**Background**

A municipal sewer authority is tendering for pipe CCTV inspection crawlers: self-propelled, tethered vehicles that carry a camera through a drain while the crew steers from the street. Its larger sewers are now walked or left unseen. Reels, tethers and terminals exist already and stay.

**Goals**

- Inspect pipes of 500 to 800 mm with the lens within 10 mm of the pipe's axis, its height set from the terminal during a run.
- Serve 300 mm pipes too, to the same 10 mm, after a field change with hand tools.
- See all round the wall without unwinding, and look at least 120° to either side of straight ahead.
- Watch the tether when reversing.
- Travel at 20 m/min and drag 100 N of tether over wet concrete.

**Constraints**

- Pass a 600 mm manhole opening and turn level in a 1,000 mm chamber.
- At most 30 kg, as two people handle it.
- Supply from the reel: 48 V, 12 A, with two-wire Ethernet, through a keyed six-pole plug. At most 270 W while driving with lamps and cameras on.
- Sewage, grit and flooding: IP68 at 5 m of water. Crews charge housings with air to 0.8 bar before a run; a leak must be reported.
- A stuck crawler is pulled out by its tether at up to 1,500 N.
- It must be found from the street with the crews' 512 Hz receivers.
- 150 a year. Price aim: €25,000 each, without reel and terminal.

The maker is a medium-sized machine builder with milling, turning, sheet-metal and welding shops and an electronics bench. Its suppliers offer casting, forging, moulding, extrusion, gear cutting, spinning, printing, heat treatment, grinding and coating.

## Design

**Where the lens must stand**

I start with the pipe, because the wheels ride up its wall. I choose 230 mm pneumatic tyres on a 324 mm track. In a 500 mm pipe their outer lugs touch 191 mm from the middle, which lifts the crawler 81 mm, so the axis lies 169 mm above the tyres' base line. In an 800 mm pipe the lift is 41 mm and the axis lies at 359 mm. The camera therefore needs about 190 mm of travel.

A single-stage telescopic mast with that stroke is taller when closed than the 169 mm I have. A parallelogram arm is flat enough, but a 300 mm arm going from 11° to 55° carries the head 122 mm fore and aft. A single scissor stage with the same arms goes straight up. Its fixed pivots are at the rear and its sliders at the front. The lens stands at 167 mm lowered and at 356 mm raised.

The low end shapes the body. Over a solid nose 154 mm high, a 56 mm neck would hold the lens at 182 mm, which is 13 mm too high. I fork the nose into two prongs 58 mm apart, and the neck sinks between them.

For 300 mm pipes the big tyres must go. Solid 141 mm wheels stay on the axles, and each large wheel bolts outside one on a spool-shaped adapter. Four M5 screws, reached through the adapter's open bore, free it while it is still inflated.

**Two motors in a 100 mm body**

Skid steering needs separate sides. One motor per wheel would put two in prongs only 21 mm wide, cover included, and there is no room. A motor set crosswise is 125 mm long and does not fit in a body 100 mm wide. I lay two 40 mm gearmotors side by side along the body. Each turns its rear axle through a 15:30 bevel pair, and an 05B-1 chain in the side wall takes the drive forward.

The small wheels set the gearheads. At 56:1 the axles would turn at 36 rpm, which is only 16 m/min on 141 mm wheels; at 40:1 they turn at 50 rpm. Each motor then gives 4.9 N·m, so a side has about 9.3 N·m after losses, and 18.6 N·m at peak. The pull is 2 × 9.3 / 0.115 = 162 N, against a weight of 24 × 9.81 = 235 N: on a flat floor of wet concrete, with a grip of 0.5, the tyres slip at 118 N, before the motors are overloaded. In a 500 mm pipe they are pressed harder and hold up to 118 / cos 50° = 184 N, so the controller keeps a lasting load to the motors' rated 2.3 A. If one front wheel takes the whole peak, the chain carries 18.6 / 0.0205 = 910 N.

With 120 N on one wheel, the outer 6002 axle bearing carries 120 × 110 / 22 = 600 N, which the peak below raises to about 1,500 N. The inner one takes 910 × 35 / 22 = 1,450 N at the chain's peak, and about 640 N more from the 162 N at the tread: 2,090 N. Both stay below the static rating of 2,850 N. The bevel pinion has two bearings of its own, so the gearhead gives torque only.

**Billet, plate and sheet at 150 a year**

The price aim decides the processes. A cast body would need patterns, machining on every sealing face and a leak test for porosity, all spread over 150 bodies. I mill tub, lid, housings and head from 6061-T6, which needs no patterns, only simple jigs. It also helps the mass: a side cover weighs about 0.43 kg before its holes, and 1.25 kg in stainless. Room corners get radii that an end mill can cut, and most of the parts are anodised with seats and seal faces masked. The same cover, turned over, closes either side. Motors, camera block, bevel pairs and chain are bought for the same reason.

Rails and arms are flat 4 mm stainless 304, laser-cut, with the working holes finished in a jig. The rim halves are spun from 5052 over one mandrel. Many small round parts are turned from stainless 303. Axles and roll spindle are stainless 420, hardened and ground where seal lips run in grit. The cable duct is hollow and carries no load, so it is printed in PA12.

**Starting the lift from 11°**

A scissor is weakest when flat. The actuator hangs under the top housing and pushes a 48 mm lever on the cross shaft that joins the inner arms. At the bottom its effective lever is 31 mm while the load rises on 294 mm, so about 7.5 kg needs 74 × 294 / 31 = 700 N before friction. The 28 mm gearmotor gives 1 N·m; through a Tr8×1.5 screw at 30 % efficiency that is 1,250 N, and the driver's current limit holds it below 1,100 N. The screw locks itself. The ends of the rail slots are the hard stops.

With the camera up, the centre of mass is near 200 mm. Half the track is 162 mm, so it tips at roughly 40°.

**A head that never unwinds**

The fork rolls on a hollow spindle in two 6804 bearings, with a 12-way slip ring on the axis. A 2.7 kg head with its centre of mass about 70 mm ahead puts 26.5 × 85 / 15 = 150 N on the front bearing. A 16 mm gearmotor gives 0.3 × 46 / 17 = 0.8 N·m, less losses. If the head balances within 10 mm it needs 0.3 N·m, and the rest is for the seal, whose drag is to be tested. The pod swings 135° each way against a pin in an arc groove. The same motor type gives 0.3 × 36 / 18 = 0.6 N·m there, less losses.

**Leads, air and the tether**

The tether ends in a hinged tail, and an orange lead goes from there to the lid. A second orange lead takes 12 V and the bus up to the platform, and a blue one brings data and video down. The orange lead's in-line plug lies back on the lid as the lift comes down, and a coil under the hood pays out the last of the stroke. Body, top housing and head each have a fill valve and a pressure sensor. Left to itself, the lift's actuator would be a room whose leak nobody hears of, so it shares the top housing's air. A 4 mm hose runs from the belly plate to the actuator's can, on the side away from the motor's lead, and is pushed into its fittings once the actuator hangs. A groove in the thrust block lets the air past the motor, and a seal with two opposed lips holds it at the rod. The rod's stroke changes the room by 3.7 cm³ in about 100, or 0.07 bar, which the leak alarm must allow for. The locating sonde stands outside in a plastic case, since the aluminium body would screen it. A small camera in the rear block watches the tether.

**Putting it together**

Each drive is built on its side cover and goes in as one module. Then come lid, tail, rails and scissors, followed by the platform with its actuator, the bail, the head and the wheels. For service, the head comes off with four screws from behind and one plug. The whole lift comes off with two plugs and four post screws.

**Against the brief**

- Lens within 10 mm: met by geometry, looking ahead. It reaches the axis at 500 mm and is about 3 mm low at 800 mm; tyre squash is to be tested. The lift motor sets the height during a run if friction takes under 1,100 − 700 = 400 N, to be tested too.
- 300 mm pipes: met by geometry, with the lens about 8 mm high on the small wheels.
- View: met, endless roll and 135° each way against 120°. At 120° the picture's middle clears the fork's nose by some 20°; near 135° the nose reaches it.
- Tether in view: a rear camera is fitted. It looks level from 110 to 300 mm above the tether, so how near it sees it is to be tested, and its bore tilted down if that is too far off.
- Speed, 20 m/min asked: met, 50 × π × 0.230 = 36 m/min on the large wheels and 50 × π × 0.141 = 22 m/min on the small ones. Pull: 235 N × 0.5 = 118 N on the large wheels if wet concrete gives that grip, to be tested. On the small ones the crawler weighs about 18.5 kg and pulls about 90 N on a flat floor, short of the 100 N asked, so they are for pipes only. In a 300 mm pipe they bear 98 mm from the middle, where the wall slopes 41° and is pressed harder: 90 / cos 41° = 119 N, with the same grip to be tested. The motors can pull more than that on either set: 162 N on the large wheels and 2 × 9.3 / 0.0705 = 264 N on the small ones.
- 600 mm opening: met when hung upright on the tether; the tyres need about 440 mm, and 470 mm with their soft moulding whiskers.
- 1,000 mm chamber: met without the tether's plug: turning about the middle of its axles, the head sweeps 2 × 345 = 690 mm. Behind the level tail 500 − 295 = 205 mm are left for plug and bend, to be checked on the buyer's tether.
- Mass: about 24 kg by estimate; to be weighed.
- Supply: met, with a keyed six-pole socket and a two-wire modem; the peaks take 2 × 4.6 A for the drives and about 1.5 A for the rest, 10.7 A of the 12 A.
- Power: 2 × 2.3 A × 48 V + 34 W / 0.9 = 259 W, which leaves 11 W for the boards and the drivers' losses; to be measured. Lift and head motors bring it to 6.1 A × 48 V = 293 W, and drive peaks to 10.7 A × 48 V = 514 W. Both miss the limit: the controller must cap the sum, which isn't in the model yet.
- IP68 and leak report: every filled room has a sensor, and the top housing's watches the lift's actuator too, through the hose; sealing at 5 m is to be tested, the rod's seal included. The small room behind the tail's socket has neither air nor sensor; it must be potted or joined to the body's air.
- 1,500 N: the 8 mm tail pin sees 1,500 / (2 × 50) = 15 N/mm² in shear but 750 × 10.1 / 50 = 150 N/mm² in bending, where stainless 303 yields at about 200, and the wall of the tail's seat about 100 N/mm² in bending, where 6061-T6 yields at 240; the socket's hold on the plug is to be tested.
- 512 Hz: sonde fitted; range to be tested.
- Price: not costed; a sum at 150 a year must be set against the €25,000 before release. Milling from billet, one cover for both sides and bought drives serve it.

Some weak spots stay open. On its bail alone the crawler hangs about 30° tail-down and nearly fills the opening, so it is lowered on rope and tether together. There is no brake; shorted motors only slow it, so the buyer must say whether the reel can hold it on a slope. The chain tensioner has 6 mm of travel, after which the chain is changed, and at full travel a reverse peak on one front wheel still loads its acetal shoe to some 70 % of yield. Stainless 420 will need rinsing after sewage. Nothing here is explosion-proof, so the sewer must be ventilated and tested for gas first. Gas can also come during a run, so two gas meters are to come in the crawler's case. The manual is to have one hang in the manhole at each end, within someone's hearing, for as long as the crawler is live; at an alarm the reel's stop button cuts the 48 V. Gas that gathers between the manholes can still escape them. The buyer is to be asked whether the sewers are explosion zones; if so, the crawler must be made explosion-proof.

design.py (build123d, millimetres) builds the pieces and their assembly, and ends with product, the parts list, where each made piece names the folder of its shop programs. Its other words: bodies: what moves as one, the first standing still; joins: how the copies of a body hold; joints: a tree, each at 0 in the pose drawn; after: joints that move first; stops: copies that meet at the end of a range; loops: pins that close a linkage; couples: gears, screws, belts and cables; rolls: how it runs on the floor; cables: drawn only; order: each copy with the way it comes from, and how far; show: about six seconds of the product at work; along: threaded on before the wire is fixed; yearly: how many are made in a year; spec: the ratings, loads, sizes and flows of such a product; drives: what moves each axis; tools: tool points with their payload; unit: two parts of one bought reducer or screw. Part 1 of 4:

FILE: design.py
"""Four-wheel pipe CCTV crawler with a scissor lift and a roll-and-swing camera head. It faces -y; +x is its left side."""
from functools import cache
from math import acos, asin, atan2, ceil, cos, degrees, hypot, pi, radians, sin, tan

from build123d import *


X, Y, Z = Vector(1, 0, 0), Vector(0, 1, 0), Vector(0, 0, 1)
SIDES = (1, -1)  # left, right
CUT, KEEP = Mode.SUBTRACT, Mode.INTERSECT
UP, DOWN = (Align.CENTER, Align.CENTER, Align.MIN), (Align.CENTER, Align.CENTER, Align.MAX)


def polar(r, angle):
    return r * cos(radians(angle)), r * sin(radians(angle))


def circle_of(r, count, start=0):
    return [polar(r, start + k * 360 / count) for k in range(count)]


def both(*points):
    """Each point and its mirror image along the first axis."""
    return [(s * p[0], *p[1:]) for p in points for s in SIDES]


# Metric screws: pitch, clearance hole, head diameter of ISO 4762, hexagon socket
PITCH = {2: 0.4, 2.5: 0.45, 3: 0.5, 4: 0.7, 5: 0.8, 6: 1, 8: 1.25}
CLEAR = {2: 2.4, 2.5: 2.9, 3: 3.4, 4: 4.5, 5: 5.5, 6: 6.6, 8: 9}
HEAD = {2: 3.8, 2.5: 4.5, 3: 5.5, 4: 7, 5: 8.5, 6: 10, 8: 13}
SOCKET = {2: 1.5, 2.5: 2, 3: 2.5, 4: 3, 5: 4, 6: 5, 8: 6}
SEAT_R, TIGHT = 15.99, 0.02  # N7 seat of a 32 mm bearing; a dowel's press hole is reamed so much under
DOWEL_PLAY, DOWEL_RUN = 0.03, 0.8  # of two dowels, one enters a reamed hole and the other a slot that points at it: its play, and its length between centres
GROOVE = {1: (1.4, 0.75), 1.5: (2.1, 1.15), 2: (2.7, 1.5)}  # face-seal groove for each cord: width, depth

# Wheels; "stations" are distances from the crawler's middle plane
TYRE_R, TRACK = 115, 324
CHAIN_PITCH, CHAIN_LINKS, SPROCKET_TEETH, CHAIN_SLACK = 8, 80, 16, 0.8  # 05B-1 roller chain to ISO 606
WHEELBASE = (CHAIN_PITCH * (CHAIN_LINKS - SPROCKET_TEETH) - CHAIN_SLACK) / 2
AXLE_Y, WHEEL_X = WHEELBASE / 2, TRACK / 2
LUGS, LUG_SWEEP, WHISKER, TREAD_ANGLE, WALL_WHISKERS = 16, 19, 21, -4, circle_of(85, 8, 20)
SEAM, SEAM_ANGLE = 0.4, 75  # the ridges where the tyre's mould parts
RIM_SEAT_R, RIM_T, RIM_HOLE = 50.8, 2.5, 48.4  # bead seat of the 4 inch rim
SPIGOT_D, SPIGOT_L, ADAPTER_BORE, WAIST_D = 48, 13, 43, 50
RIM_INSIDE = [(RIM_HOLE / 2, RIM_T), (46.5, RIM_T, 2.5), (RIM_SEAT_R - RIM_T, 21.5, 6), (62, 24, 4), (64, 27.5)]
BOLT_R, VALVE_R, VALVE_HOLE = 36.5, 43, 10
RIM_BOLTS, FLANGE_HOLES = circle_of(BOLT_R, 4, 45), circle_of(BOLT_R, 4)
HUB_BOLTS, VALVE_STEM, VALVE_NOTCH = circle_of(16.5, 4, 45), 7.7, (56, 5.5)  # the notch's end and depth
VALVE_ANGLES = (-25, 36)  # front, rear
INNER_X, INNER_W, INNER_R, HUB_R, NOTCHES, NOTCH_FOOT = 78, 28, 70.5, 45, 30, 7
ADAPTER_X = INNER_X + INNER_W
ADAPTER_L, ADAPTER_FLANGE, RIM_FLANGE, PILOT_D = WHEEL_X - RIM_T - ADAPTER_X, 8, 9.5, 24

# Body, about the middle of the two axles
BODY_FRONT, BODY_HALF, BODY_H, COVER_T, LID_T = -159, 44, 39, 6, 8
BODY_REAR = 180
PRONG_X, THROAT_X, THROAT_Y = 29, 27.5, -70
ROOM_HALF, ROOM_FRONT, ROOM_REAR, FLOOR_T, ROOM_R = 33, -58, 160, 5, 11
CHAIN_ROOM_R, CHAIN_ROOM_X, MOTOR_BAY = 25.5, 32, (21, -35)  # the bay's floor and rear end
COVER_X = BODY_HALF + COVER_T
BRACKET_SCREWS = [(-88, 33.5), (-64, 33.5)]
COVER_SCREWS = [(y, s * z) for y, z in [(-144, 30), *BRACKET_SCREWS, (0, 33.5), (64, 33.5), (116, 33.5), (160, 30)] for s in SIDES]
LID_SCREWS = both((37.5, -128), (15, -65), (39.7, -40), (39.7, 25), (39.7, 90), (39.7, 140), (15, 167))
DRIVE_BOARD, DRIVE_BOARD_Y, DRIVE_BOARD_HOLES = (60, 112), 4, both((26, -52), (26, 52))
BOARD_T, BOARD_GAP = 1.6, 4
CONVERTER, CONVERTER_Y, CONVERTER_HOLES = (57.9, 36.8, 12.7), 118, [(-23.6, -13.1), (23.6, 13.1)]  # quarter brick
BLUE_PORT, ORANGE_PORT, TAIL_PORT = (-26, 90), (-16, 73), (0, 150)
PLUG_BEND, PLUG_LEAN, PLUG_JOINT, PLUG_L = 20, 17, 42, 76  # the lift lead's radius below its M12 in-line plug, and the plug's lean and lengths
DUCT_Y, DUCT_HALF, DUCT_T, DUCT_FOOT = (106, 150), 6.5, 1.5, 14
TRAY_FRONT, TRAY_SLOT, TRAY_HALF, TRAY_Z, TRAY_LIP = 95, 126, 27, 17.5, 5.5
FILL_VALVE, SONDE, SONDE_D, SONDE_L = (0, -26), (24, -26), 18, 70  # on the rear wall

# Drive module
MOTOR_X, MOTOR_Y, MOTOR_D, MOTOR_L, MOTOR_SHAFT, MOTOR_SCREWS = 20.5, AXLE_Y - 56.5, 40, 125, 22, circle_of(17, 4, 45)
BRACKET_L, BRACKET_HALF, FOOT_HALF, FOOT_H = 32.5, 16.5, 13, 8
MOUNT_SCREWS, MOUNT_DOWELS = [(MOTOR_Y + y, s * 8) for y in (5.5, 22.5) for s in SIDES], [(MOTOR_Y + y, 0) for y in (4, 28)]
BEVEL_M, BEVEL_TEETH, BEVEL_FACE, BEVEL_HUB_X, GEAR_HUB_R = 1.5, (15, 30), 8, 22.5, 12.5
PINION_BEARINGS, SPACER_L, PINION_FLOAT = (4.5, 24.5), 13, 0.2  # 6902 with C3 clearance, from the motor's face; the room behind them
LINK_HALF, ROLLER_D, CHAIN_PIN = 3.55, 5, (2.3, 8.6)  # the riveted pin: diameter and length
SPROCKET_X, SPROCKET_T = 37.7, 2.8
CHAIN_R = CHAIN_PITCH / 2 / sin(pi / SPROCKET_TEETH)
GUIDE_T, GUIDE_WEB, GUIDE_DOWELS = 7.7, 3, [(-35, 0), (50, 0)]
GUIDE_NOSE, RAMP_Y, RAMP_R, RAMP_ANGLE = -50, -31, 45, 22
SHOE_X, SHOE_Y, SHOE_R, SHOE_L, SHOE_W, SHOE_H, SHOE_PILOT = 38, -80, 55, 44, 11.6, 5.6, (4.6, 3.2)
SHOE_PIN, SHOE_PIN_HOLE, SHOE_PIN_AT, PILOT_NECK = (1.5, 10), 1.6, (2.4, -1.6), (3, 1.8)  # the shoe's pin lies beside a neck of the pilot
SHOE_TRAVEL, SHOE_THREAD, TENSION_HEAD_L, WEAR_STRIP = 6, 4.5, 6, (10, 236, 1)
CARRIER_X, CARRIER_END, CARRIER_SCREWS, CARRIER_RELIEF = 48, 92, circle_of(21.5, 4, 45), 0.3
AXLE_BEARINGS, AXLE_SEALS, HUB_X, HUB_END, AXLE_THREAD = (48, 70), (79.5, 85.6), 93, 112, 15.5
HUB_KEY, FRONT_KEY, REAR_KEY, PINION_KEY = (94.5, 16, 5), (35.4, 15, 5), (20.4, 30, 5), (3, 18, 3)  # seats to DIN 6885: station, length, width

# Scissor lift
ARM, ARM_W, PLATE_T, ARM_ANGLE = 300, 20, 4, 35.5
PIVOT_Y, PIVOT_Z, PIN_D, SLOT_W = 154, 173.5, 8, 8.3
INNER_ARM_X, OUTER_ARM_X, RAIL_X = 35, 40, 45
SPAN, RISE = polar(ARM, ARM_ANGLE)
TOP_Z = PIVOT_Z + RISE
POST_X, POST_W, POST_LEG, POST_D, POST_H = 38, 14, 3.5, 11, 29
POST_SCREW_Z, POST_HOLE_Z, RAIL_SCREW_Y, RAIL_SCREW_Z = -9.3, -27.4, 2, (7, 23)
LOWER_RAIL, UPPER_RAIL, UPPER_RAIL_END = (-19.2, 11.5), (-10.5, 14.5), 208  # edges below and above the pins
HOUSING_RAIL_SCREWS, BLOCK_RAIL_SCREWS = [(-158, 8.5), (24, 8.5)], [(196, 7.5), (196, -3.5)]
SHAFT_D, SHAFT_SEAT_D, SHAFT_THREAD, ARM_BOSS_D = 18, 16.5, 10.5, 30
LEVER_SQUARE, ARM_SQUARE, SQUARE_PLAY = 14, 12, 0.16  # the cross shaft carries its torque on squares, which the lift's weight keeps on one flank
LEVER_FLATS, ARM_FLATS = LEVER_SQUARE - SQUARE_PLAY, ARM_SQUARE - SQUARE_PLAY
BUSH_GAP, WASHER_GAP = 0.35, 0.5  # the cross shaft's end play, a side: at the bushes' collars, which bear first, and under its washers
LEVER, LEVER_ANGLE, LEVER_W, LEVER_HUB_R = 48, 27, 16, 14
CLEVIS_Y, CLEVIS_Z, CLEVIS_W = -93, -22.7, 40
CLEVIS_SCREWS = both((14, -113.5), (14, -82.5))
STROKE = (-16.5, 16)


def rod_eye(angle):
    """Where the lever holds the rod's eye at an arm angle, seen from the clevis pin."""
    down, forward = polar(LEVER, LEVER_ANGLE + ARM_ANGLE - angle)
    return PIVOT_Y - forward - CLEVIS_Y, -down - CLEVIS_Z


REACH = hypot(*rod_eye(ARM_ANGLE))
ARM_RANGE = [min((k / 100 for k in range(500, 6500)), key=lambda a: abs(hypot(*rod_eye(a)) - REACH - s)) for s in STROKE]
SLOT_Y = [PIVOT_Y - polar(ARM, a)[0] + s * 0.15 for a, s in zip(ARM_RANGE, SIDES)]

# Actuator, along its axis from the clevis pin
CAN_START, BARREL_END, ACTUATOR_W = 19, 190, 35
CAN_FLOOR, LEAD_OUTLET, LIFT_MOTOR_L, LIFT_MOTOR_FACE, LIFT_MOTOR_SHAFT = 22, 26.5, 86, 113, 13
BLOCK_START, BARREL_START, BARREL_FLANGE = LIFT_MOTOR_FACE + 3, LIFT_MOTOR_FACE + 9, 6
THRUST_D, THRUST_BORE, THRUST_T = 17, 9, 5  # F9-17M thrust ball bearings
THRUST_BEARINGS = (BARREL_START - THRUST_T, BARREL_START + THRUST_T)  # each side of the coupling's collar
COUPLING_START, COUPLING_END, COUPLING_SCREW, COUPLING_PIN = LIFT_MOTOR_FACE + 2, THRUST_BEARINGS[1] + THRUST_T, BARREL_START + 2.5, THRUST_BEARINGS[1] + 2.3
TIE_SCREWS, LIFT_MOTOR_SCREWS = both((13.2, 13.2), (13.2, -13.2)), both((11.5, 0))
ROD_D, ROD_L, ROD_THREAD, NUT_L, LIFT_LEAD = 12, 66, 5.5, 16.5, 1.5
AIR_INLET, AIR_PORT = 48, (-23.8, 20)  # the ends of its air hose: along the can, and in the top housing's belly plate
SCREW_END, NUT_BORE_END = 177, 182
SWITCH_Y, SWITCH_STATIONS, SWITCH_SLOT, SWITCH_LEAD, GROMMET_D = 13, (130, 162), (131, 183), 155, 5

# Top housing, about the height of the upper pins
TOP_FRONT, TOP_SEAM, TOP_REAR, HOOD_END, BLOCK_FRONT, BLOCK_REAR = -166, 62, 72, 187, 172, 205
TOP_FLOOR, TOP_ROOF, ROOF_HALF, EAVE = 4, 30.5, 25, (47, 16)
HOOD_FRONT, HOOD_LEG, HOOD_SLOPE = TOP_SEAM + 0.8, 26, degrees(atan2(TOP_ROOF - EAVE[1], EAVE[0] - ROOF_HALF))
ROOF_POCKETS, POCKET_DEPTHS, POCKET_X = [(-146, -97), (-93, -50), (-46, -3), (1, 51)], (5, 3, 3, 3), 19
ROOF_SCREWS = both((29, -151, 23), (27, -102, TOP_ROOF - POCKET_DEPTHS[0]), (28, 57.5, 26.5))  # the seats of their heads
TOP_ROOM, TOP_CEILING, WIRE_BORE_Z = (56, 100), 23, 13
HEAD_PORT_Y, PLUG_TURN, TOP_PORTS = -135, 45, both((13, 14))
BELLY_PORTS = [(23.5, -8), (23.5, 18), (-23.5, 38)]  # lift motor, limit switches, rear camera
PLUG_SEAT, PLUGS = 4.5, {12: (12.5, 25, 31), 8: (10.5, 19, 21)}  # M12 and M8 to IEC 61076-2-101 and -104: socket's mouth, plug's leg and its length
BELLY, BELLY_T, BELLY_SCREWS = (77, 122), 3, both(*[(33.7, y) for y in (-52, -17, 12, 52)])
TOP_BOARD, TOP_BOARD_HOLES = (42, 92), both((15, -42), (15, 42))
HOOD_T, HOOD_SCREWS, REAR_CAMERA_Z = 1.5, both((17.5, 67), (17.5, 180)), 1

# Lamp plate, about the head's axis, y from its face
HEAD_DROP, FACE_Y, LAMP_PLATE_T = 64, -190, 12
PLATE_EDGE = [(36, 87.5, 4), (45, 81.5, 8), (50, 72, 12), (61.5, 63.5, 5), (62, 49.5, 5.5), (76, 47.5, 4), (76, -26.5, 4), (66, -36.5, 8), (56, -43.5, 6), (43, -43.5, 2), (43, -24, 5.5)]
PLATE_FLAT, PLATE_BEVEL = (49, 67), 6
LAMP_D, LAMPS = 17, both((13.3, 74), (59, 27), (59, -19))
PLATE_SCREWS, PLATE_SCREW_SEAT, PLATE_BOLTS = both((33, 83.5), (71.5, 43.5), (72, 3), (50, -39.5)), 6.5, both((42, 43))
WIRE_WAY = [(0, 76), (13.3, 74), (22, 60), (48, 58), (57, 40), (59, 27), (59, -19)]
LAMP_OUTLET, LAMP_OUTLET_D, LAMP_VALVE = (0, 74.5), 6.5, (-59, 12)
TOP_BOLTS, TOP_DOWELS = both((31, 75), (23.5, 82)), both((39, 72))
FLANGE_SCREWS, FLANGE_T = both((36, 34), (38.5, -10)), 8
FLANGE_SCREW_SEAT, COLLAR_T, FLANGE_GAP = 5.5, 3, 0.2  # the flange stands off the plate, so that it squeezes the neck's collar

# Neck, along the roll axis from the lamp plate's face
NECK_D, NECK_NOSE, NECK_END, COLLAR_D, NECK_PIN_R, CAP_END = 56, -10, 34, 68, 32.5, 84
ROLL_BEARINGS, ROLL_GEAR_AT, ROLL_M, ROLL_TEETH = (-4, 11), 18, 0.5, (17, 46)
ROLL_MOTOR_R = ROLL_M * sum(ROLL_TEETH) / 2
ROLL_MESH, STEADY_T, PINION_NOSE, PINION_ROOM, GEAR_ROOM = 22.5, 4, 4.2, 11, 33
HOME_SWITCH, NECK_VENT, SPINDLE_BORE, SPINDLE_END = (-14.3, 0), (13, 0), 8.2, 33.3
ROLL_NUT, NUT_SLOTS = (21, 5), (4, 3.1, 2.5)  # diameter and height; number, width and depth
HEAD_MOTOR_L, NECK_SOCKET_AT, NECK_SOCKET = 58, (5, -11.5), (14, 7, 12)
CAP_MOUTH, CAP_PILOT_D, CAP_BORE, CAP_STEP, CAP_GROOVE, CAP_T = 13, 50.5, 49.3, 23, 27, 5
CAP_SCREW_AT, CAP_SCREW_WAYS, CAP_SINK = 18, [Vector(p) for p in circle_of(1, 3, 30)], 7.4
CAP_GLAND, CAP_VALVE, DOME_Y, DOME_D, DOME_END, DOME_T = (16, -4), (-5, -16), 14, 27, 103.5, 3
MOTOR_PLATE_T, MOTOR_PLATE_SCREWS, HEAD_MOTOR_SCREWS = 3, circle_of(20.3, 3, 30), both((5.5, 0))
MOTOR_PLATE_DOWELS, PLATE_DOWEL_D = both(polar(20.3, -30)), 2.5
SPINDLE_FLANGE, SPINDLE_SCREWS, ROLL_KEY = (63, 5), both((9.2, 25.4), (9.2, -25.4)), (18.7, 8, 3)

# Head, about the crossing of its two axes
SWING_Y, HEAD_ROLL, HEAD_DIP, SWING = -297, 3, 8, 135
POD_R, POD_HALF, POD_FACE, POD_GROOVES = 48, 32, 26, (-13, 0, 13)
LAMP_FACET, LAMP_SLOPE, LAMP_RISE, WINDOW = 23, 25, 11.5, (18, 36)
CAMERA_ROOM, CAMERA_DEPTH, CAMERA_SCREWS, STOP_R = 37, 60, both((13.5, 13.5), (13.5, -13.5)), 20
FACE_SCREWS, FACE_T = both((27.5, 24.5), (27.5, -24.5)), 4.5
BEZEL_D, BEZEL_PITCH, APERTURE = 33, 1, 25
GLASS_D, GLASS_T, GLASS_Z, BEZEL_THREAD, BEZEL_HOLES = 29, 3, -2.5, 4.5, both((14.7, 0))
FORK_X, CHEEK_X, CHEEK_OUT, BOSS_X, CHEEK_H = 33, 46, 58, 61, 32
FORK_TIP, CHEEK_FRONT, CHEEK_REAR, FORK_FRONT, FORK_REAR, FORK_H = -39, -22, 90, 37.5, 95.5, 48
FORK_ROOM = (54, 86, 21)  # front, rear, half height
CHEEK_SCREWS = [(y, s * 26.5) for y in (-16, 15, 83) for s in SIDES]
FORK_SCREWS = [(y, s * 27) for y in (57, 73) for s in SIDES]
SWING_M, SWING_TEETH, SWING_BEARING_X, SWING_GEAR_X, SWING_KEY = 0.8, (18, 53, 36), 38, 46.4, 53.4
IDLER_Y = SWING_M * sum(SWING_TEETH[1:]) / 2
SWING_MOTOR_Y, SWING_MOTOR_X = IDLER_Y + SWING_M * sum(SWING_TEETH[:2]) / 2, 43
HEAD_BOARD, HEAD_BOARD_Y, HEAD_BOARD_HOLES = (30, 40), 70, [(8, -15), (8, 15)]

# Bail and tail
BAIL_D, BAIL_Y, BAIL_Z, BAIL_X, BAIL_LEG, BAIL_TIP, BAIL_DROOP = 10, -68, 209.5, 73.5, 262, 8, 1.7
BAIL_HOLE, BAIL_BRACKET_X, BAIL_BRACKET_T, BAIL_PINS = 5.2, 63, 5, [(-29, -4), (23, -8.7)]
BAIL_SWING = round(degrees(atan2(*BAIL_PINS[0][::-1])) % 360 - degrees(asin((BAIL_D + 6) / 2 / hypot(*BAIL_PINS[0]))) + BAIL_DROOP, 1)
TAIL_Y, TAIL_Z, TAIL_L, TAIL_W, TAIL_H, TAIL_GLAND = 224, 7, 50, 26, 28, 30  # upright, the tether's plug stands behind the rear block
TAIL_SCREWS, TAIL_WALL = both((5, 8), (5, -8)), 4.8
TAIL_SWING, TAIL_GAP, TAIL_LAND = 90, 0.3, 7  # the nose's room over the seat's floor, and how far from the pin the two stop faces begin


# ---------------------------------------------------------------- features that many pieces share
def spot(at, way=Z, across=None):
    """The place at a point whose z points the given way."""
    return Location(Plane(origin=at, x_dir=across, z_dir=way))


def on_x(x, points):
    return [(x, a, b) for a, b in points]


def on_y(y, points):
    return [(a, y, b) for a, b in points]


def on_z(z, points):
    return [(a, b, z) for a, b in points]


def outline(*points):
    """A flat face through the points; a third figure rounds that corner, or chamfers it if negative."""
    face = Face(Wire.make_polygon([p[:2] for p in points]))
    for a, b, *size in points:
        if size:
            corner = [face.vertices().sort_by_distance((a, b, 0))[0]]
            face = face.fillet_2d(size[0], corner) if size[0] > 0 else face.chamfer_2d(-size[0], -size[0], corner)
    return face if face.normal_at().Z > 0 else -face


def symmetric(*half):
    """The outline of a right half and its mirror image."""
    return outline(*half, *[(-p[0], *p[1:]) for p in reversed(half) if p[0]])


def box_outline(a0, a1, b0, b1, r=0):
    return outline(*[(a, b, r) if r else (a, b) for a, b in ((a0, b0), (a1, b0), (a1, b1), (a0, b1))])


def grown(face, by):
    return Face(face.outer_wire().offset_2d(by))


def prism(face, plane, start, end, mode=Mode.ADD):
    """Extrudes a sketch that lies in the plane from one offset to another."""
    extrude(plane.offset(start) * face, amount=end - start, dir=plane.z_dir, mode=mode)


def turned(*points, mode=Mode.ADD):
    """Revolves a half section (radius, height) about z."""
    revolve(Plane.XZ * outline(*points), Axis.Z, mode=mode)


def bore(points, way, d, depth, lead=0):
    """Round holes from a face that looks the given way, with a lead-in chamfer."""
    with Locations(*[spot(p, way) for p in points]):
        Cylinder(d / 2, depth, align=DOWN, mode=CUT)
        if lead:
            Cone(d / 2, d / 2 + lead, lead, align=DOWN, mode=CUT)


def tapped(points, way, d, depth):
    """Blind tapped holes; the tap drill goes two pitches further."""
    bore(points, way, d, depth)
    bore(points, way, round(d - PITCH[d] + 0.001, 2 if d == 2.5 else 1), depth + 2 * PITCH[d])


def counterbored(points, way, d, depth, seat):
    bore(points, way, CLEAR[d], depth)
    bore(points, way, HEAD[d] + 0.5, seat)


def countersunk(points, way, d, depth):
    bore(points, way, CLEAR[d], depth, lead=(2.24 * d - CLEAR[d]) / 2 + 0.05)


def dowel_slot(at, way, d, depth):
    """The slot for the second dowel of a pair, along x."""
    r = (d + DOWEL_PLAY) / 2
    prism(box_outline(-r - DOWEL_RUN / 2, r + DOWEL_RUN / 2, -r, r, r - 0.001), Plane(at, x_dir=X, z_dir=way), -depth, 0, CUT)


def seal_groove(line, plane, cord):
    """The groove for a face seal along the edge of a sketch, sunk into the plane."""
    width, depth = GROOVE[cord]
    prism(grown(line, width / 2) - grown(line, -width / 2), plane, -depth, 0, CUT)


def disc(r, at=(0, 0)):
    return Face(Wire.make_circle(r)).moved(Pos(*at))


def key_seat(key, r):
    """The round-ended seat of a parallel key on the +x side of a shaft."""
    start, length, width = key
    prism(box_outline(-width / 2, width / 2, start, start + length, width / 2 - 0.001), Plane.YZ, r - 0.6 * width, r + 2, CUT)


def keyway_depth(r, width):
    return r + 0.4 * width + 0.2


def keyway(r, width, start, end):
    prism(box_outline(0, keyway_depth(r, width), -width / 2, width / 2), Plane.XY, start, end, CUT)


def flank(module, teeth, r, backlash):
    """Half the angle that an involute tooth of 20 degrees spans at a radius."""
    base = module * teeth / 2 * cos(radians(20))
    involute = lambda a: tan(a) - a
    return degrees((pi / 2 - backlash / module) / teeth + involute(radians(20)) - involute(acos(min(base / r, 1))))


def gear_outline(module, teeth):
    pitch = module * teeth / 2
    root, tip = pitch - 1.25 * module, pitch + module
    low = max(root + 0.1 * module, pitch * cos(radians(20)))
    radii, edges = (low, (low + tip) / 2, tip), []
    for k in range(teeth):
        middle = k * 360 / teeth
        rising, falling = ([polar(r, middle + s * flank(module, teeth, r, 0.1 * module)) for r in radii] for s in (-1, 1))
        foot = flank(module, teeth, low, 0.1 * module)
        before, after, following = (polar(root, middle + a) for a in (-foot, foot, 360 / teeth - foot))
        edges += [Edge.make_line(before, rising[0]), Edge.make_three_point_arc(*rising), Edge.make_line(rising[2], falling[2]),
                  Edge.make_three_point_arc(*falling[::-1]), Edge.make_line(falling[0], after), Edge.make_line(after, following)]
    return Face(Wire(edges))


def ball_groove(start, end, r):
    """A round-bottomed groove between two centres."""
    run = Vector(end) - Vector(start)
    revolve(spot(start, run) * (Plane.XZ * outline((0, -r), (r, -r, r - 0.001), (r, run.length + r, r - 0.001), (0, run.length + r))), Axis(start, run), mode=CUT)


# ---------------------------------------------------------------- body
def room_outline():
    return box_outline(-ROOM_HALF, ROOM_HALF, ROOM_FRONT, ROOM_REAR, ROOM_R)


def chain_room_outline(more=0):
    r = CHAIN_ROOM_R + more
    return Face(Wire([Edge.make_line((-AXLE_Y, -r), (AXLE_Y, -r)), Edge.make_three_point_arc((AXLE_Y, -r), (AXLE_Y + r, 0), (AXLE_Y, r)),
                      Edge.make_line((AXLE_Y, r), (-AXLE_Y, r)), Edge.make_three_point_arc((-AXLE_Y, r), (-AXLE_Y - r, 0), (-AXLE_Y, -r))]))


def lid_seal_line():
    return grown(room_outline(), 2.35)


def cover_seal_line():
    return chain_room_outline(2.6)


def tub_side(s):
    return Plane((s * BODY_HALF, 0, 0), x_dir=s * Y, z_dir=s * X)


TUB_POST_SCREWS, TENSIONERS = both((POST_X, BODY_H + POST_SCREW_Z)), both((SHOE_X, SHOE_Y))
TENSION_HEAD = SHOE_THREAD + SHOE_TRAVEL  # above the shoe
TENSION_TOP = TENSION_HEAD + TENSION_HEAD_L


def make_body_tub():
    with BuildPart() as tub:
        plan = symmetric((THROAT_X, THROAT_Y, ROOM_R), (THROAT_X, -112, 3), (PRONG_X, -116, ROOM_R), (PRONG_X, BODY_FRONT, 1), (BODY_HALF, BODY_FRONT), (BODY_HALF, BODY_REAR))
        prism(plan, Plane.XY, -BODY_H, BODY_H)
        prism(room_outline(), Plane.XY, FLOOR_T - BODY_H, BODY_H, CUT)
        seal_groove(lid_seal_line(), Plane.XY.offset(BODY_H), 2)
        tapped(on_z(BODY_H, LID_SCREWS), Z, 4, 7.5)
        for s in SIDES:
            prism(chain_room_outline(), tub_side(s), CHAIN_ROOM_X - BODY_HALF, 0, CUT)
            prism(box_outline(ROOM_FRONT, MOTOR_BAY[1], -CHAIN_ROOM_R, CHAIN_ROOM_R, 8.2), Plane.YZ, s * MOTOR_BAY[0], s * CHAIN_ROOM_X, CUT)  # for the motor's tail
            seal_groove(cover_seal_line(), tub_side(s), 2)
            tapped(on_x(s * BODY_HALF, COVER_SCREWS), s * X, 4, 7.5)
            prism(box_outline(s * 35 - 4, s * 35 + 4, BODY_FRONT - 4, BODY_FRONT + 9, 3.2), Plane.XY, -BODY_H, 7 - BODY_H, CUT)  # notch under each prong
        tapped(on_y(BODY_FRONT, TUB_POST_SCREWS), -Y, 5, 8)
        tapped(on_y(BODY_REAR, TUB_POST_SCREWS + [(x, TAIL_Z + z) for x, z in TAIL_SCREWS]), Y, 5, 8.6)
        bore(on_y(BODY_REAR, [FILL_VALVE, SONDE]), Y, 10, BODY_REAR - ROOM_REAR + 3)  # M10x1
        bore(on_z(BODY_H, TENSIONERS), Z, 6, BODY_H - CHAIN_ROOM_R)
        bore(on_z(BODY_H, TENSIONERS), Z, 8, BODY_H - CHAIN_ROOM_R - SHOE_THREAD, lead=0.4)  # the tension screw's O-ring slides in this
    return tub.part


def make_body_lid():
    with BuildPart() as lid:
        edge = RAIL_X - 0.3
        prism(symmetric((30, THROAT_Y, 6.5), (30, -135, 2), (edge, -135, 2), (edge, BODY_REAR - 8, 2)), Plane.XY, 0, LID_T)
        counterbored(on_z(LID_T, LID_SCREWS), Z, 4, LID_T, 4.2)
        bore(on_z(LID_T, [BLUE_PORT, ORANGE_PORT, TAIL_PORT]), Z, 12, LID_T)  # M12x1.5 for the data socket and the glands
        bore(on_z(LID_T, TENSIONERS), Z, 6, LID_T)  # a driver reaches the tension screws through these
        bore(on_z(0, TENSIONERS), -Z, 8.5, CHAIN_ROOM_R + TENSION_TOP + 0.1 - BODY_H)  # their heads stop here, with the O-rings still in the tub's bores
        mounts = [(x, DRIVE_BOARD_Y + y) for x, y in DRIVE_BOARD_HOLES] + [(x, CONVERTER_Y + y) for x, y in CONVERTER_HOLES]
        tapped(on_z(0, mounts), -Z, 3, 5.3)
    return lid.part


def make_cable_duct():
    """It stands between the bevel pinions and roofs the gears: the modem's and the sonde's leads run inside it, and the lid's leads lie on its tray."""
    (front, rear), floor, inside, top = DUCT_Y, FLOOR_T - BODY_H, DUCT_HALF - DUCT_T, TRAY_Z + DUCT_T
    with BuildPart() as duct:
        prism(symmetric((DUCT_FOOT, floor), (DUCT_FOOT, floor + DUCT_T), (DUCT_HALF, floor + DUCT_T, 1.5), (DUCT_HALF, TRAY_Z)), Plane.XZ, -rear, -front)
        lip = TRAY_Z + TRAY_LIP
        prism(symmetric((TRAY_HALF, TRAY_Z), (TRAY_HALF, lip), (TRAY_HALF - DUCT_T, lip), (TRAY_HALF - DUCT_T, top, 1.5)), Plane.XZ, -rear, -TRAY_FRONT)
        prism(box_outline(-inside, inside, floor + DUCT_T, TRAY_Z, 1.5), Plane.XZ, -rear, -front, CUT)
        prism(box_outline(-inside, inside, TRAY_FRONT - 5, TRAY_SLOT, 2), Plane.XY, TRAY_Z - 2, top, CUT)
    return duct.part


COVER_SLOT = ((*MOUNT_DOWELS[0], 0), -Z, 4, 3.6)


def make_side_cover():
    """Sketched with x along the body; turned over, the same piece closes the other side."""
    with BuildPart() as cover:
        prism(box_outline(BODY_FRONT, BODY_REAR, -BODY_H, BODY_H, 1), Plane.XY, 0, COVER_T)
        bore(on_z(COVER_T, COVER_SCREWS), Z, CLEAR[4], COVER_T)
        for y in (-AXLE_Y, AXLE_Y):
            bore([(y, 0, COVER_T)], Z, 28, COVER_T)
            bore([(y, 0, COVER_T)], Z, 36, COVER_X - CARRIER_X + CARRIER_RELIEF, lead=0.3)  # deeper than the carrier's pilot, so that only its flange seats
            countersunk([(y + a, b, 0) for a, b in CARRIER_SCREWS], -Z, 4, COVER_T)
        bore(on_z(COVER_T, MOUNT_SCREWS), Z, CLEAR[4], COVER_T)
        bore(on_z(0, MOUNT_DOWELS[1:]), *COVER_SLOT[1:])  # the dowels set the bevel mesh and take its forces
        dowel_slot(*COVER_SLOT)
        bore(on_z(0, GUIDE_DOWELS), -Z, 3 - TIGHT, 4)
    return cover.part


CARRIER_SEAL = (disc(25.75), Plane((0, 0, COVER_X), z_dir=-Z), 1.5)


def make_bearing_carrier():
    inner, outer = AXLE_BEARINGS
    with BuildPart() as carrier:
        turned((SEAT_R, CARRIER_X, -0.4), (17.98, CARRIER_X, -0.4), (17.98, COVER_X), (29, COVER_X, -0.4), (29, 61, -1), (21, 61), (21, CARRIER_END, -1),
               (SEAT_R, CARRIER_END, -0.5), (SEAT_R, outer), (14, outer), (14, inner + 9), (SEAT_R, inner + 9))  # seats for 6002 bearings and 18x32x6 seals
        tapped(on_z(COVER_X, CARRIER_SCREWS), -Z, 4, 7.5)
        seal_groove(*CARRIER_SEAL)
    return carrier.part


def make_bearing_spacer():
    with BuildPart() as spacer:
        turned((7.6, 0, -0.3), (9.5, 0, -0.3), (9.5, SPACER_L, -0.3), (7.6, SPACER_L, -0.3))
    return spacer.part


AXLE_SHOULDER = AXLE_BEARINGS[1] + 9


def axle_blank(held, stock=0):
    """A stub axle whose E-clip lies just inboard of the given station; bearing seats and seal land keep their stock until it is hardened."""
    start, relief, seat, land = held - 3.5, AXLE_SHOULDER - 1.2, 7.5 + stock, 9 + stock
    with BuildPart() as shaft:
        turned((0, start), (7.48, start, -0.5), (7.48, held - 1.4), (6, held - 1.4), (6, held - 0.05), (7.48, held - 0.05), (7.48, CARRIER_X),
               (seat, CARRIER_X + 0.5), (seat, relief), (7.3, relief), (7.3, AXLE_SHOULDER), (land, AXLE_SHOULDER, -0.5 - stock), (land, HUB_X, -0.4 - stock),
               (7.48, HUB_X), (7.48, HUB_END - 0.5, -0.5), (0, HUB_END - 0.5))
    return shaft.part


def axle(held, key):
    with BuildPart() as shaft:
        add(axle_blank(held))
        key_seat(key, 7.5)
        key_seat(HUB_KEY, 7.5)
        tapped([(0, 0, HUB_END - 0.5)], Z, 6, AXLE_THREAD)
    return shaft.part


def make_front_axle():
    return axle(SPROCKET_X, FRONT_KEY)


def make_rear_axle():
    return axle(BEVEL_HUB_X, REAR_KEY)


def on_foot(points):
    """Places on the side cover, as they lie on the motor bracket's foot."""
    return [(BODY_HALF - MOTOR_X, z, y - MOTOR_Y) for y, z in points]


def make_motor_bracket():
    """It carries the bevel pinion in two bearings, so that the gearhead's shaft gives torque only."""
    foot, front = BODY_HALF - MOTOR_X, [(0, 0, BRACKET_L)]
    with BuildPart() as bracket:
        prism(box_outline(-BRACKET_HALF, foot, -BRACKET_HALF, BRACKET_HALF, 2), Plane.XY, 0, BRACKET_L)
        for s in SIDES:
            prism(box_outline(foot - FOOT_H, foot, *sorted((s * FOOT_HALF, s * BRACKET_HALF))), Plane.XY, 0, BRACKET_L, CUT)  # the chain guide's ribs run on here
        bore([(0, 0, 0)], -Z, 28, PINION_BEARINGS[1] + 7, lead=0.4)  # H7: the outer rings, whose load stands still, slide in by hand
        bore(front, Z, 26, BRACKET_L)
        countersunk(on_z(BRACKET_L, MOTOR_SCREWS), Z, 3, BRACKET_L)
        tapped(on_foot(MOUNT_SCREWS), X, 4, 8.2)
        bore(on_foot(MOUNT_DOWELS), X, 4 - TIGHT, 5.6)
    return bracket.part


def make_motor_ring():
    """It centres the motor's pilot in the bracket, and takes the pinion's thrust from the rear bearing's outer ring."""
    end = PINION_BEARINGS[0] - PINION_FLOAT
    with BuildPart() as centring:
        turned((11, 0, -0.3), (13.97, 0, -0.3), (13.97, end, -0.3), (12.2, end), (12.2, 1.7), (11, 1.7))
    return centring.part


def make_outer_spacer():
    """It stands between the outer rings of the pinion's bearings, so that the pair is pushed home by its outer rings and not through its balls."""
    with BuildPart() as spacer:
        turned((12.2, 0, -0.3), (13.9, 0, -0.3), (13.9, SPACER_L, -0.3), (12.2, SPACER_L, -0.3))
    return spacer.part


def make_chain_guide():
    """A channel on the side cover, whose two ribs carry the chain's runs past the motor and its bracket; they end in long ramps toward the shoe."""
    half, inside, end = round(CHAIN_R - LINK_HALF - 0.05, 1), FOOT_HALF + 0.3, MOTOR_Y + BRACKET_L
    crest = RAMP_Y - RAMP_R * tan(radians(RAMP_ANGLE / 2))
    tip = half - (crest - GUIDE_NOSE) * tan(radians(RAMP_ANGLE))
    whole = lambda *upper: outline(*[(p[0], -p[1], *p[2:]) for p in upper], *reversed(upper))
    with BuildPart() as guide:
        prism(whole((GUIDE_NOSE, tip), (crest, half, RAMP_R), (end, half, -1.5)), Plane.XY, -GUIDE_T, 0)
        prism(whole((GUIDE_NOSE, tip - 2.2), (RAMP_Y + 9, inside), (end, inside)), Plane.XY, -GUIDE_T, -GUIDE_WEB, CUT)
        prism(box_outline(MOTOR_Y - 4.5, end + 9, -inside, inside, 4.2), Plane.XY, -GUIDE_T, 0, CUT)
        bore(on_z(0, GUIDE_DOWELS), Z, 2.95, GUIDE_WEB)
    return guide.part


def make_chain_shoe():
    """A long skid on the upper run, which pulls in reverse. The chain room's walls keep it straight while the screw's pilot turns in it; with a new chain it lies against the roof.
    A pin, shut in between those walls, keeps it on the pilot while the run is slack."""
    with BuildPart() as shoe:
        prism(disc(SHOE_R, (0, SHOE_R - SHOE_H)) & box_outline(-SHOE_L / 2, SHOE_L / 2, -SHOE_H - 1, 0), Plane.XY, -SHOE_W / 2, SHOE_W / 2)
        bore([(0, 0, 0)], Y, *SHOE_PILOT)
        bore(on_z(SHOE_W / 2, [SHOE_PIN_AT]), Z, SHOE_PIN_HOLE, SHOE_W)
    return shoe.part


def tension_screw_blank():
    head, pilot, tip = TENSION_HEAD, SHOE_PILOT[0] / 2 - 0.05, -SHOE_PILOT[1]
    neck, low, high = PILOT_NECK[0] / 2, SHOE_PIN_AT[1] - PILOT_NECK[1] / 2, SHOE_PIN_AT[1] + PILOT_NECK[1] / 2
    with BuildPart() as blank:
        turned((0, tip), (pilot, tip, -0.3), (pilot, low), (neck, low), (neck, high), (pilot, high),
               (pilot, 0.2), (3, 0.2, -0.5), (3, head - 1.5), (2.3, head - 1.5), (2.3, head), (3.97, head, -0.3), (3.97, head + 0.7), (3.25, head + 0.7),
               (3.25, head + 2.3), (3.97, head + 2.3), (3.97, TENSION_TOP, -0.4), (0, TENSION_TOP))  # M6
    return blank.part


def make_tension_screw():  # set from outside, captive under the lid, and kept set by its O-ring and threadlocker
    with BuildPart() as tensioner:
        add(tension_screw_blank())
        prism(box_outline(-5, 5, -0.8, 0.8), Plane.XY, TENSION_TOP - 1.8, TENSION_TOP, CUT)
    return tensioner.part


# ---------------------------------------------------------------- wheels
def hub_blank():
    web, boss = HUB_X - INNER_X, HUB_END - INNER_X
    with BuildPart() as hub:
        turned((41, 0), (HUB_R, 0), (HUB_R, 10), (HUB_R + 3, 10, -0.5), (HUB_R + 3, 18, -0.5), (HUB_R, 18), (HUB_R, INNER_W), (PILOT_D / 2 - 0.02, INNER_W),
               (PILOT_D / 2 - 0.02, boss, -0.5), (7.5, boss, -0.4), (7.5, web, -0.4), (35, web), (35, 6))
    return hub.part


def make_inner_hub():
    with BuildPart() as hub:
        add(hub_blank())
        keyway(7.5, HUB_KEY[2], 0, HUB_END - INNER_X)
        tapped(on_z(INNER_W, HUB_BOLTS), Z, 5, 9.5)
    return hub.part


def make_inner_tyre():
    with BuildPart() as tyre:
        turned((HUB_R, 0), (INNER_R, 0, 3), (INNER_R, 19, 6), (INNER_R - 9, INNER_W, 4), (HUB_R, INNER_W), (HUB_R, 18), (HUB_R + 3, 18, -0.5), (HUB_R + 3, 10, -0.5), (HUB_R, 10))
        notch = outline((INNER_R - 5, -2.5, 1.5), (INNER_R + 1, -4.5), (INNER_R + 1, 4.5), (INNER_R - 5, 2.5, 1.5))
        prism(Sketch([Rot(Z=k * 360 / NOTCHES) * notch for k in range(NOTCHES)]), Plane.XY, NOTCH_FOOT, INNER_W, CUT)
    return tyre.part


def make_wheel_adapter():
    """It is the hub of the large wheel and stays bolted in the inflated split rim; the four hub screws that part it from the small wheel are reached through its bore."""
    end, flange, waist = ADAPTER_L, ADAPTER_FLANGE, WAIST_D / 2
    with BuildPart() as adapter:
        turned((PILOT_D / 2, 0, -0.5), (HUB_R - 0.5, 0, -0.5), (HUB_R - 0.5, flange), (waist, flange), (waist, end - RIM_FLANGE), (HUB_R, end - RIM_FLANGE), (HUB_R, end, -1.5),
               (SPIGOT_D / 2, end), (SPIGOT_D / 2, end + SPIGOT_L, -0.5), (ADAPTER_BORE / 2, end + SPIGOT_L, -0.5), (ADAPTER_BORE / 2, flange), (PILOT_D / 2, flange))
        bore(on_z(flange, HUB_BOLTS), Z, CLEAR[5], flange)
        bore(on_z(end, FLANGE_HOLES), Z, 9, RIM_FLANGE)
        bore(on_z(end, RIM_BOLTS), Z, 8, RIM_FLANGE)
    return adapter.part


def rim_inside():
    """The line of the rim's hollow face, which lies on the spinning mandrel."""
    face = outline(*RIM_INSIDE, (RIM_INSIDE[-1][0], 40), (RIM_INSIDE[0][0], 40))
    return Wire([e for e in face.edges() if e.bounding_box().max.Y < 39])


def make_rim_half():
    with BuildPart() as rim:
        line = rim_inside()
        sections = [Face(line.offset_2d(RIM_T, side=side, closed=True)) for side in (Side.LEFT, Side.RIGHT)]
        revolve(Plane.XZ * min(sections, key=lambda f: f.bounding_box().min.Y), Axis.Z)
        bore(on_z(RIM_T, RIM_BOLTS), Z, CLEAR[8], RIM_T)
        bore([(VALVE_R, 0, 14)], Z, VALVE_HOLE, 14)
        end, depth = VALVE_NOTCH
        prism(box_outline(VALVE_R, end, -VALVE_HOLE / 2, VALVE_HOLE / 2), Plane.XY, 0, depth, CUT)  # the valve's stem passes between the halves
    return rim.part


# ---------------------------------------------------------------- scissor lift
def make_rail_post():
    with BuildPart() as post:
        back = POST_D - POST_LEG
        prism(outline((-POST_LEG, -35), (0, -35), (0, 0), (back, 0), (back, POST_H, -1), (-POST_LEG, POST_H, -1)), Plane.YZ, -POST_W / 2, POST_W / 2)
        bore([(0, -POST_LEG, z) for z in (POST_SCREW_Z, POST_HOLE_Z)], -Y, CLEAR[5], POST_LEG)
        bore([(POST_W / 2, RAIL_SCREW_Y, z) for z in RAIL_SCREW_Z], X, 4, POST_W)
    return post.part


LOWER_RAIL_SCREWS = [(y, TYRE_R + BODY_H + z - PIVOT_Z) for y in (BODY_FRONT + RAIL_SCREW_Y, BODY_REAR - RAIL_SCREW_Y) for z in RAIL_SCREW_Z]


def rail(front, rear, edges):
    with BuildSketch() as plate:
        add(box_outline(front, rear, *edges, 2))
        with Locations((sum(SLOT_Y) / 2, 0)):
            SlotCenterToCenter(SLOT_Y[1] - SLOT_Y[0], SLOT_W, mode=CUT)
    return plate.sketch


def make_lower_rail():
    with BuildPart() as plate:
        extrude(rail(BODY_FRONT - POST_LEG, BODY_REAR + POST_LEG, LOWER_RAIL), PLATE_T)
        bore(on_z(PLATE_T, LOWER_RAIL_SCREWS), Z, CLEAR[4], PLATE_T)
        bore([(PIVOT_Y, 0, PLATE_T)], Z, 4.1, PLATE_T)
    return plate.part


def make_upper_rail():
    with BuildPart() as plate:
        extrude(rail(TOP_FRONT + 0.5, UPPER_RAIL_END, UPPER_RAIL), PLATE_T)
        bore(on_z(PLATE_T, HOUSING_RAIL_SCREWS), Z, CLEAR[3], PLATE_T)
        bore(on_z(PLATE_T, BLOCK_RAIL_SCREWS), Z, CLEAR[4], PLATE_T)
        bore([(PIVOT_Y, 0, PLATE_T)], Z, 10, PLATE_T)
    return plate.part


def square(flats):
    return box_outline(-flats / 2, flats / 2, -flats / 2, flats / 2)


def make_outer_arm():
    """From its fixed pivot along x; the centre pin and the slider screw into it."""
    with BuildPart() as arm:
        with BuildSketch():
            with Locations((ARM / 2, 0)):
                SlotCenterToCenter(ARM, ARM_W)
        extrude(amount=PLATE_T)
        bore([(0, 0, PLATE_T)], Z, PIN_D, PLATE_T)
        bore(on_z(PLATE_T, [(ARM / 2, 0), (ARM, 0)]), Z, 4, PLATE_T)
    return arm.part


def make_inner_arm():
    with BuildPart() as arm:
        with BuildSketch():
            with Locations((ARM / 2, 0)):
                SlotCenterToCenter(ARM, ARM_W)
            Circle(ARM_BOSS_D / 2)  # behind the upper rail
            fillet(vertices().filter_by(lambda v: 2 < v.X < ARM_BOSS_D / 2), 8)
            add(square(ARM_SQUARE), mode=CUT)
        extrude(amount=PLATE_T)
        bore([(ARM / 2, 0, PLATE_T)], Z, PIN_D, PLATE_T)
        bore([(ARM, 0, PLATE_T)], Z, 5.1, PLATE_T)
    return arm.part


def make_pivot_sleeve():
    with BuildPart() as sleeve:
        turned((2.05, 0), (PIN_D / 2 - 0.025, 0, -0.3), (PIN_D / 2 - 0.025, 5.3), (5.5, 5.3), (5.5, 6.1, -0.3), (2.05, 6.1))
    return sleeve.part


SLIDER_L = RAIL_X - INNER_ARM_X + 0.2


def make_lower_slider():
    """Clamped between the arm and a large washer, so that the rail runs between its collar and that washer."""
    gap = RAIL_X - INNER_ARM_X - PLATE_T - 0.1
    with BuildPart() as slider:
        turned((2.55, 0), (6, 0, -0.3), (6, gap, -0.3), (PIN_D / 2 - 0.025, gap), (PIN_D / 2 - 0.025, SLIDER_L, -0.3), (2.55, SLIDER_L))
    return slider.part


def make_shaft_bush():
    gap = RAIL_X - INNER_ARM_X - PLATE_T
    with BuildPart() as bush:
        turned((PIN_D / 2, BUSH_GAP, -0.3), (8, BUSH_GAP, -0.3), (8, gap, -0.3), (5.03, gap), (5.03, gap + PLATE_T, -0.3), (PIN_D / 2, gap + PLATE_T))
    return bush.part


SHAFT_END = RAIL_X + PLATE_T + WASHER_GAP

def cross_shaft_blank():
    seat, journal = INNER_ARM_X + PLATE_T - 0.1, PIN_D / 2 - 0.06  # the bushes close by 0.06 as they are pressed in
    half = [(SHAFT_D / 2, INNER_ARM_X, -0.3), (SHAFT_SEAT_D / 2, INNER_ARM_X), (SHAFT_SEAT_D / 2, seat, -0.3), (journal, seat), (journal, SHAFT_END, -0.3), (0, SHAFT_END)]
    with BuildPart() as shaft:
        turned(*half, *[(p[0], -p[1], *p[2:]) for p in reversed(half)])
    return shaft.part


def make_cross_shaft():
    with BuildPart() as shaft:
        add(cross_shaft_blank())
        prism(square(LEVER_FLATS), Plane.XY, -SHAFT_END, SHAFT_END, KEEP)
        for s in SIDES:
            prism(square(SHAFT_D) - square(ARM_FLATS), Plane.XY, s * INNER_ARM_X, s * SHAFT_END, CUT)
            tapped([(0, 0, s * SHAFT_END)], s * Z, 5, SHAFT_THREAD)
    return shaft.part


LEVER_TURN = 90 - LEVER_ANGLE - ARM_ANGLE  # from the arms to the lever
LEVER_SCREW_WAY = Vector(*polar(1, -90 - LEVER_TURN))  # the set screw bears on a flat


def make_lift_lever():
    with BuildPart() as lever:
        with BuildSketch():
            Circle(LEVER_HUB_R)
            with Locations((LEVER, 0)):
                Circle(7.5)
            add(outline((0, -11), (LEVER, -7.5), (LEVER, 7.5), (0, 11)))
            fillet(vertices().filter_by(lambda v: 2 < v.X < 12), 8)
        extrude(amount=LEVER_W / 2, both=True)
        prism(Rot(Z=-LEVER_TURN) * square(LEVER_SQUARE), Plane.XY, -LEVER_W / 2, LEVER_W / 2, CUT)
        bore([(LEVER, 0, LEVER_W / 2)], Z, 6, LEVER_W)
        prism(box_outline(LEVER - 13, LEVER + 12, -3.6, 3.6, 3.2), Plane.XZ, -12, 12, CUT)
        bore([LEVER_SCREW_WAY * LEVER_HUB_R], LEVER_SCREW_WAY, 5, LEVER_HUB_R)
    return lever.part


def clevis_pin(d, grip, groove):
    with BuildPart() as pin:
        turned((0, 3), (d / 2 + 2.5, 3, -0.6), (d / 2 + 2.5, 0), (d / 2 - 0.02, 0), (d / 2 - 0.02, -grip - 0.2), (groove / 2, -grip - 0.2), (groove / 2, -grip - 1),
               (d / 2 - 0.02, -grip - 1), (d / 2 - 0.02, -grip - 3, -0.5), (0, -grip - 3))
    return pin.part


def make_clevis_pin():
    return clevis_pin(PIN_D, CLEVIS_W, 6)


def make_rod_pin():
    return clevis_pin(6, LEVER_W, 4)


# ---------------------------------------------------------------- actuator
def actuator_outline():
    return box_outline(-ACTUATOR_W / 2, ACTUATOR_W / 2, -ACTUATOR_W / 2, ACTUATOR_W / 2, 4)


def make_actuator_can():
    with BuildPart() as can:
        prism(actuator_outline(), Plane.XY, CAN_START, BLOCK_START)
        prism(outline((-9, CAN_START), (-9, -9, 8.9), (9, -9, 8.9), (9, CAN_START)), Plane.YZ, -7, 7)
        bore([(7, 0, 0)], X, PIN_D, 14, lead=0.4)
        bore([(0, 0, BLOCK_START)], Z, 29, BLOCK_START - CAN_FLOOR)
        bore([(0, 0, BLOCK_START)], Z, 30.5, 1.4)
        bore([(-ACTUATOR_W / 2, 0, LEAD_OUTLET)], -X, 8, 8)  # M8x1 for the gland
        bore([(ACTUATOR_W / 2, 0, AIR_INLET)], X, 8, 8)  # M8x1 for the air hose's elbow
        tapped(on_z(BLOCK_START, TIE_SCREWS), Z, 3, 9)
    return can.part


BLOCK_SEAL = (disc(15), Plane.XY.offset(BARREL_START), 1)


def make_thrust_block():
    with BuildPart() as block:
        prism(actuator_outline(), Plane.XY, BLOCK_START, BARREL_START)
        turned((0, LIFT_MOTOR_FACE), (14.47, LIFT_MOTOR_FACE, -0.4), (14.47, BLOCK_START), (0, BLOCK_START))
        top, length = [(0, 0, BARREL_START)], BARREL_START - LIFT_MOTOR_FACE
        bore(top, Z, THRUST_BORE + 1, length)
        bore([(0, 0, LIFT_MOTOR_FACE)], -Z, 14, 1.6)  # centres the motor
        bore(top, Z, THRUST_D, THRUST_T, lead=0.3)  # seat for the bearing that carries the lift
        prism(box_outline(-0.75, 0.75, 4, 15), Plane.XY, LIFT_MOTOR_FACE, LIFT_MOTOR_FACE + 1.8, CUT)  # lets the air past the motor's face into the barrel
        bore(on_z(BARREL_START, TIE_SCREWS), Z, CLEAR[3], length)
        bore(on_z(BARREL_START, LIFT_MOTOR_SCREWS), Z, CLEAR[2.5], length)
        seal_groove(*BLOCK_SEAL)
    return block.part


def make_actuator_barrel():
    with BuildPart() as barrel:
        prism(actuator_outline(), Plane.XY, BARREL_START, BARREL_START + BARREL_FLANGE)
        prism(symmetric((12, -12, 11.9), (12, 3, 10), (5, 17, 1)), Plane.XY, BARREL_START, BARREL_END)
        start = [(0, 0, BARREL_START)]
        bore(start, -Z, 15, NUT_BORE_END - BARREL_START)
        bore(start, -Z, THRUST_D, COUPLING_END - BARREL_START + 0.05, lead=0.3)  # seat for the bearing that takes a pull
        bore([(0, 0, BARREL_END)], Z, ROD_D + 0.05, 10)
        bore([(0, 0, BARREL_END)], Z, 18, 4, lead=0.3)  # wiper seat
        bore(on_z(BARREL_START, TIE_SCREWS), -Z, CLEAR[3], BARREL_FLANGE)
        bore(on_z(BARREL_START, LIFT_MOTOR_SCREWS), -Z, 5, 3)
        prism(box_outline(-2.1, 2.1, -SWITCH_SLOT[1] - 2.1, 2.1 - SWITCH_SLOT[0], 2.099), Plane(Y * 17, x_dir=X, z_dir=Y), -6.05, 0, CUT)  # slot for the limit switches
        bore([(-9, SWITCH_Y, SWITCH_LEAD)], -X, GROMMET_D, 8)  # their lead comes in from the side, through a grommet
    return barrel.part


def make_actuator_rod():
    with BuildPart() as rod:
        turned((0, 0), (ROD_D / 2, 0, -0.7), (ROD_D / 2, ROD_L + 7, -1.5), (0, ROD_L + 7))
        bore([(0, 0, 0)], -Z, 8.5, 36)  # the lead screw runs into this
        for s in SIDES:
            prism(box_outline(-7, 7, ROD_L - 10, ROD_L + 8), Plane.YZ, s * 3.5, s * 7, CUT)
        bore([(3.5, 0, ROD_L)], X, 6, 7)
    return rod.part


def make_lift_coupling():
    """It joins the motor's shaft to the lead screw, and its collar passes the screw's thrust to the two bearings; the outer one keeps the cross pin in."""
    journal, (near, far) = THRUST_BORE / 2, (BARREL_START, THRUST_BEARINGS[1])
    with BuildPart() as coupling:
        turned((2.5, COUPLING_START, -0.3), (journal, COUPLING_START, -0.3), (journal, near), (7.5, near, -0.3), (7.5, far, -0.3), (journal, far), (journal, COUPLING_END, -0.3), (2.5, COUPLING_END))
        bore([(0, 7.5, COUPLING_SCREW)], Y, 3, 6.5)
        bore([(journal, 0, COUPLING_PIN)], X, 2, THRUST_BORE)
    return coupling.part


def make_actuator_clevis():
    with BuildPart() as clevis:
        prism(outline((-119, TOP_FLOOR), (-77, TOP_FLOOR), (-77, -35.5, 3), (-104, -35.5, 10), (-104, -4, 5.5), (-119, -4)), Plane.YZ, -CLEVIS_W / 2, CLEVIS_W / 2)
        prism(box_outline(-7.1, 7.1, -110, -70), Plane.XY, -38, -11, CUT)
        bore([(CLEVIS_W / 2, CLEVIS_Y, CLEVIS_Z)], X, PIN_D, CLEVIS_W, lead=0.4)
        counterbored(on_z(-38, CLEVIS_SCREWS), -Z, 4, 42, 34)
    return clevis.part


# ---------------------------------------------------------------- top housing
def top_room_outline():
    return box_outline(-TOP_ROOM[0] / 2, TOP_ROOM[0] / 2, -TOP_ROOM[1] / 2, TOP_ROOM[1] / 2, 6.5)


def belly_seal_line():
    return grown(top_room_outline(), 2.3)


def roof_section():
    return symmetric((RAIL_X, TOP_FLOOR), (RAIL_X, UPPER_RAIL[1] + 0.2), (EAVE[0], UPPER_RAIL[1] + 0.2), EAVE, (ROOF_HALF, TOP_ROOF))


def roof_side():
    return outline((TOP_FRONT, TOP_FLOOR), (TOP_REAR, TOP_FLOOR), (TOP_REAR, TOP_ROOF), (-105, TOP_ROOF), (TOP_FRONT, PLATE_EDGE[0][1] - HEAD_DROP))


def on_top_front(points):
    """Places on the lamp plate, as they lie on the top housing's front."""
    return on_y(TOP_FRONT, [(x, z - HEAD_DROP) for x, z in points])
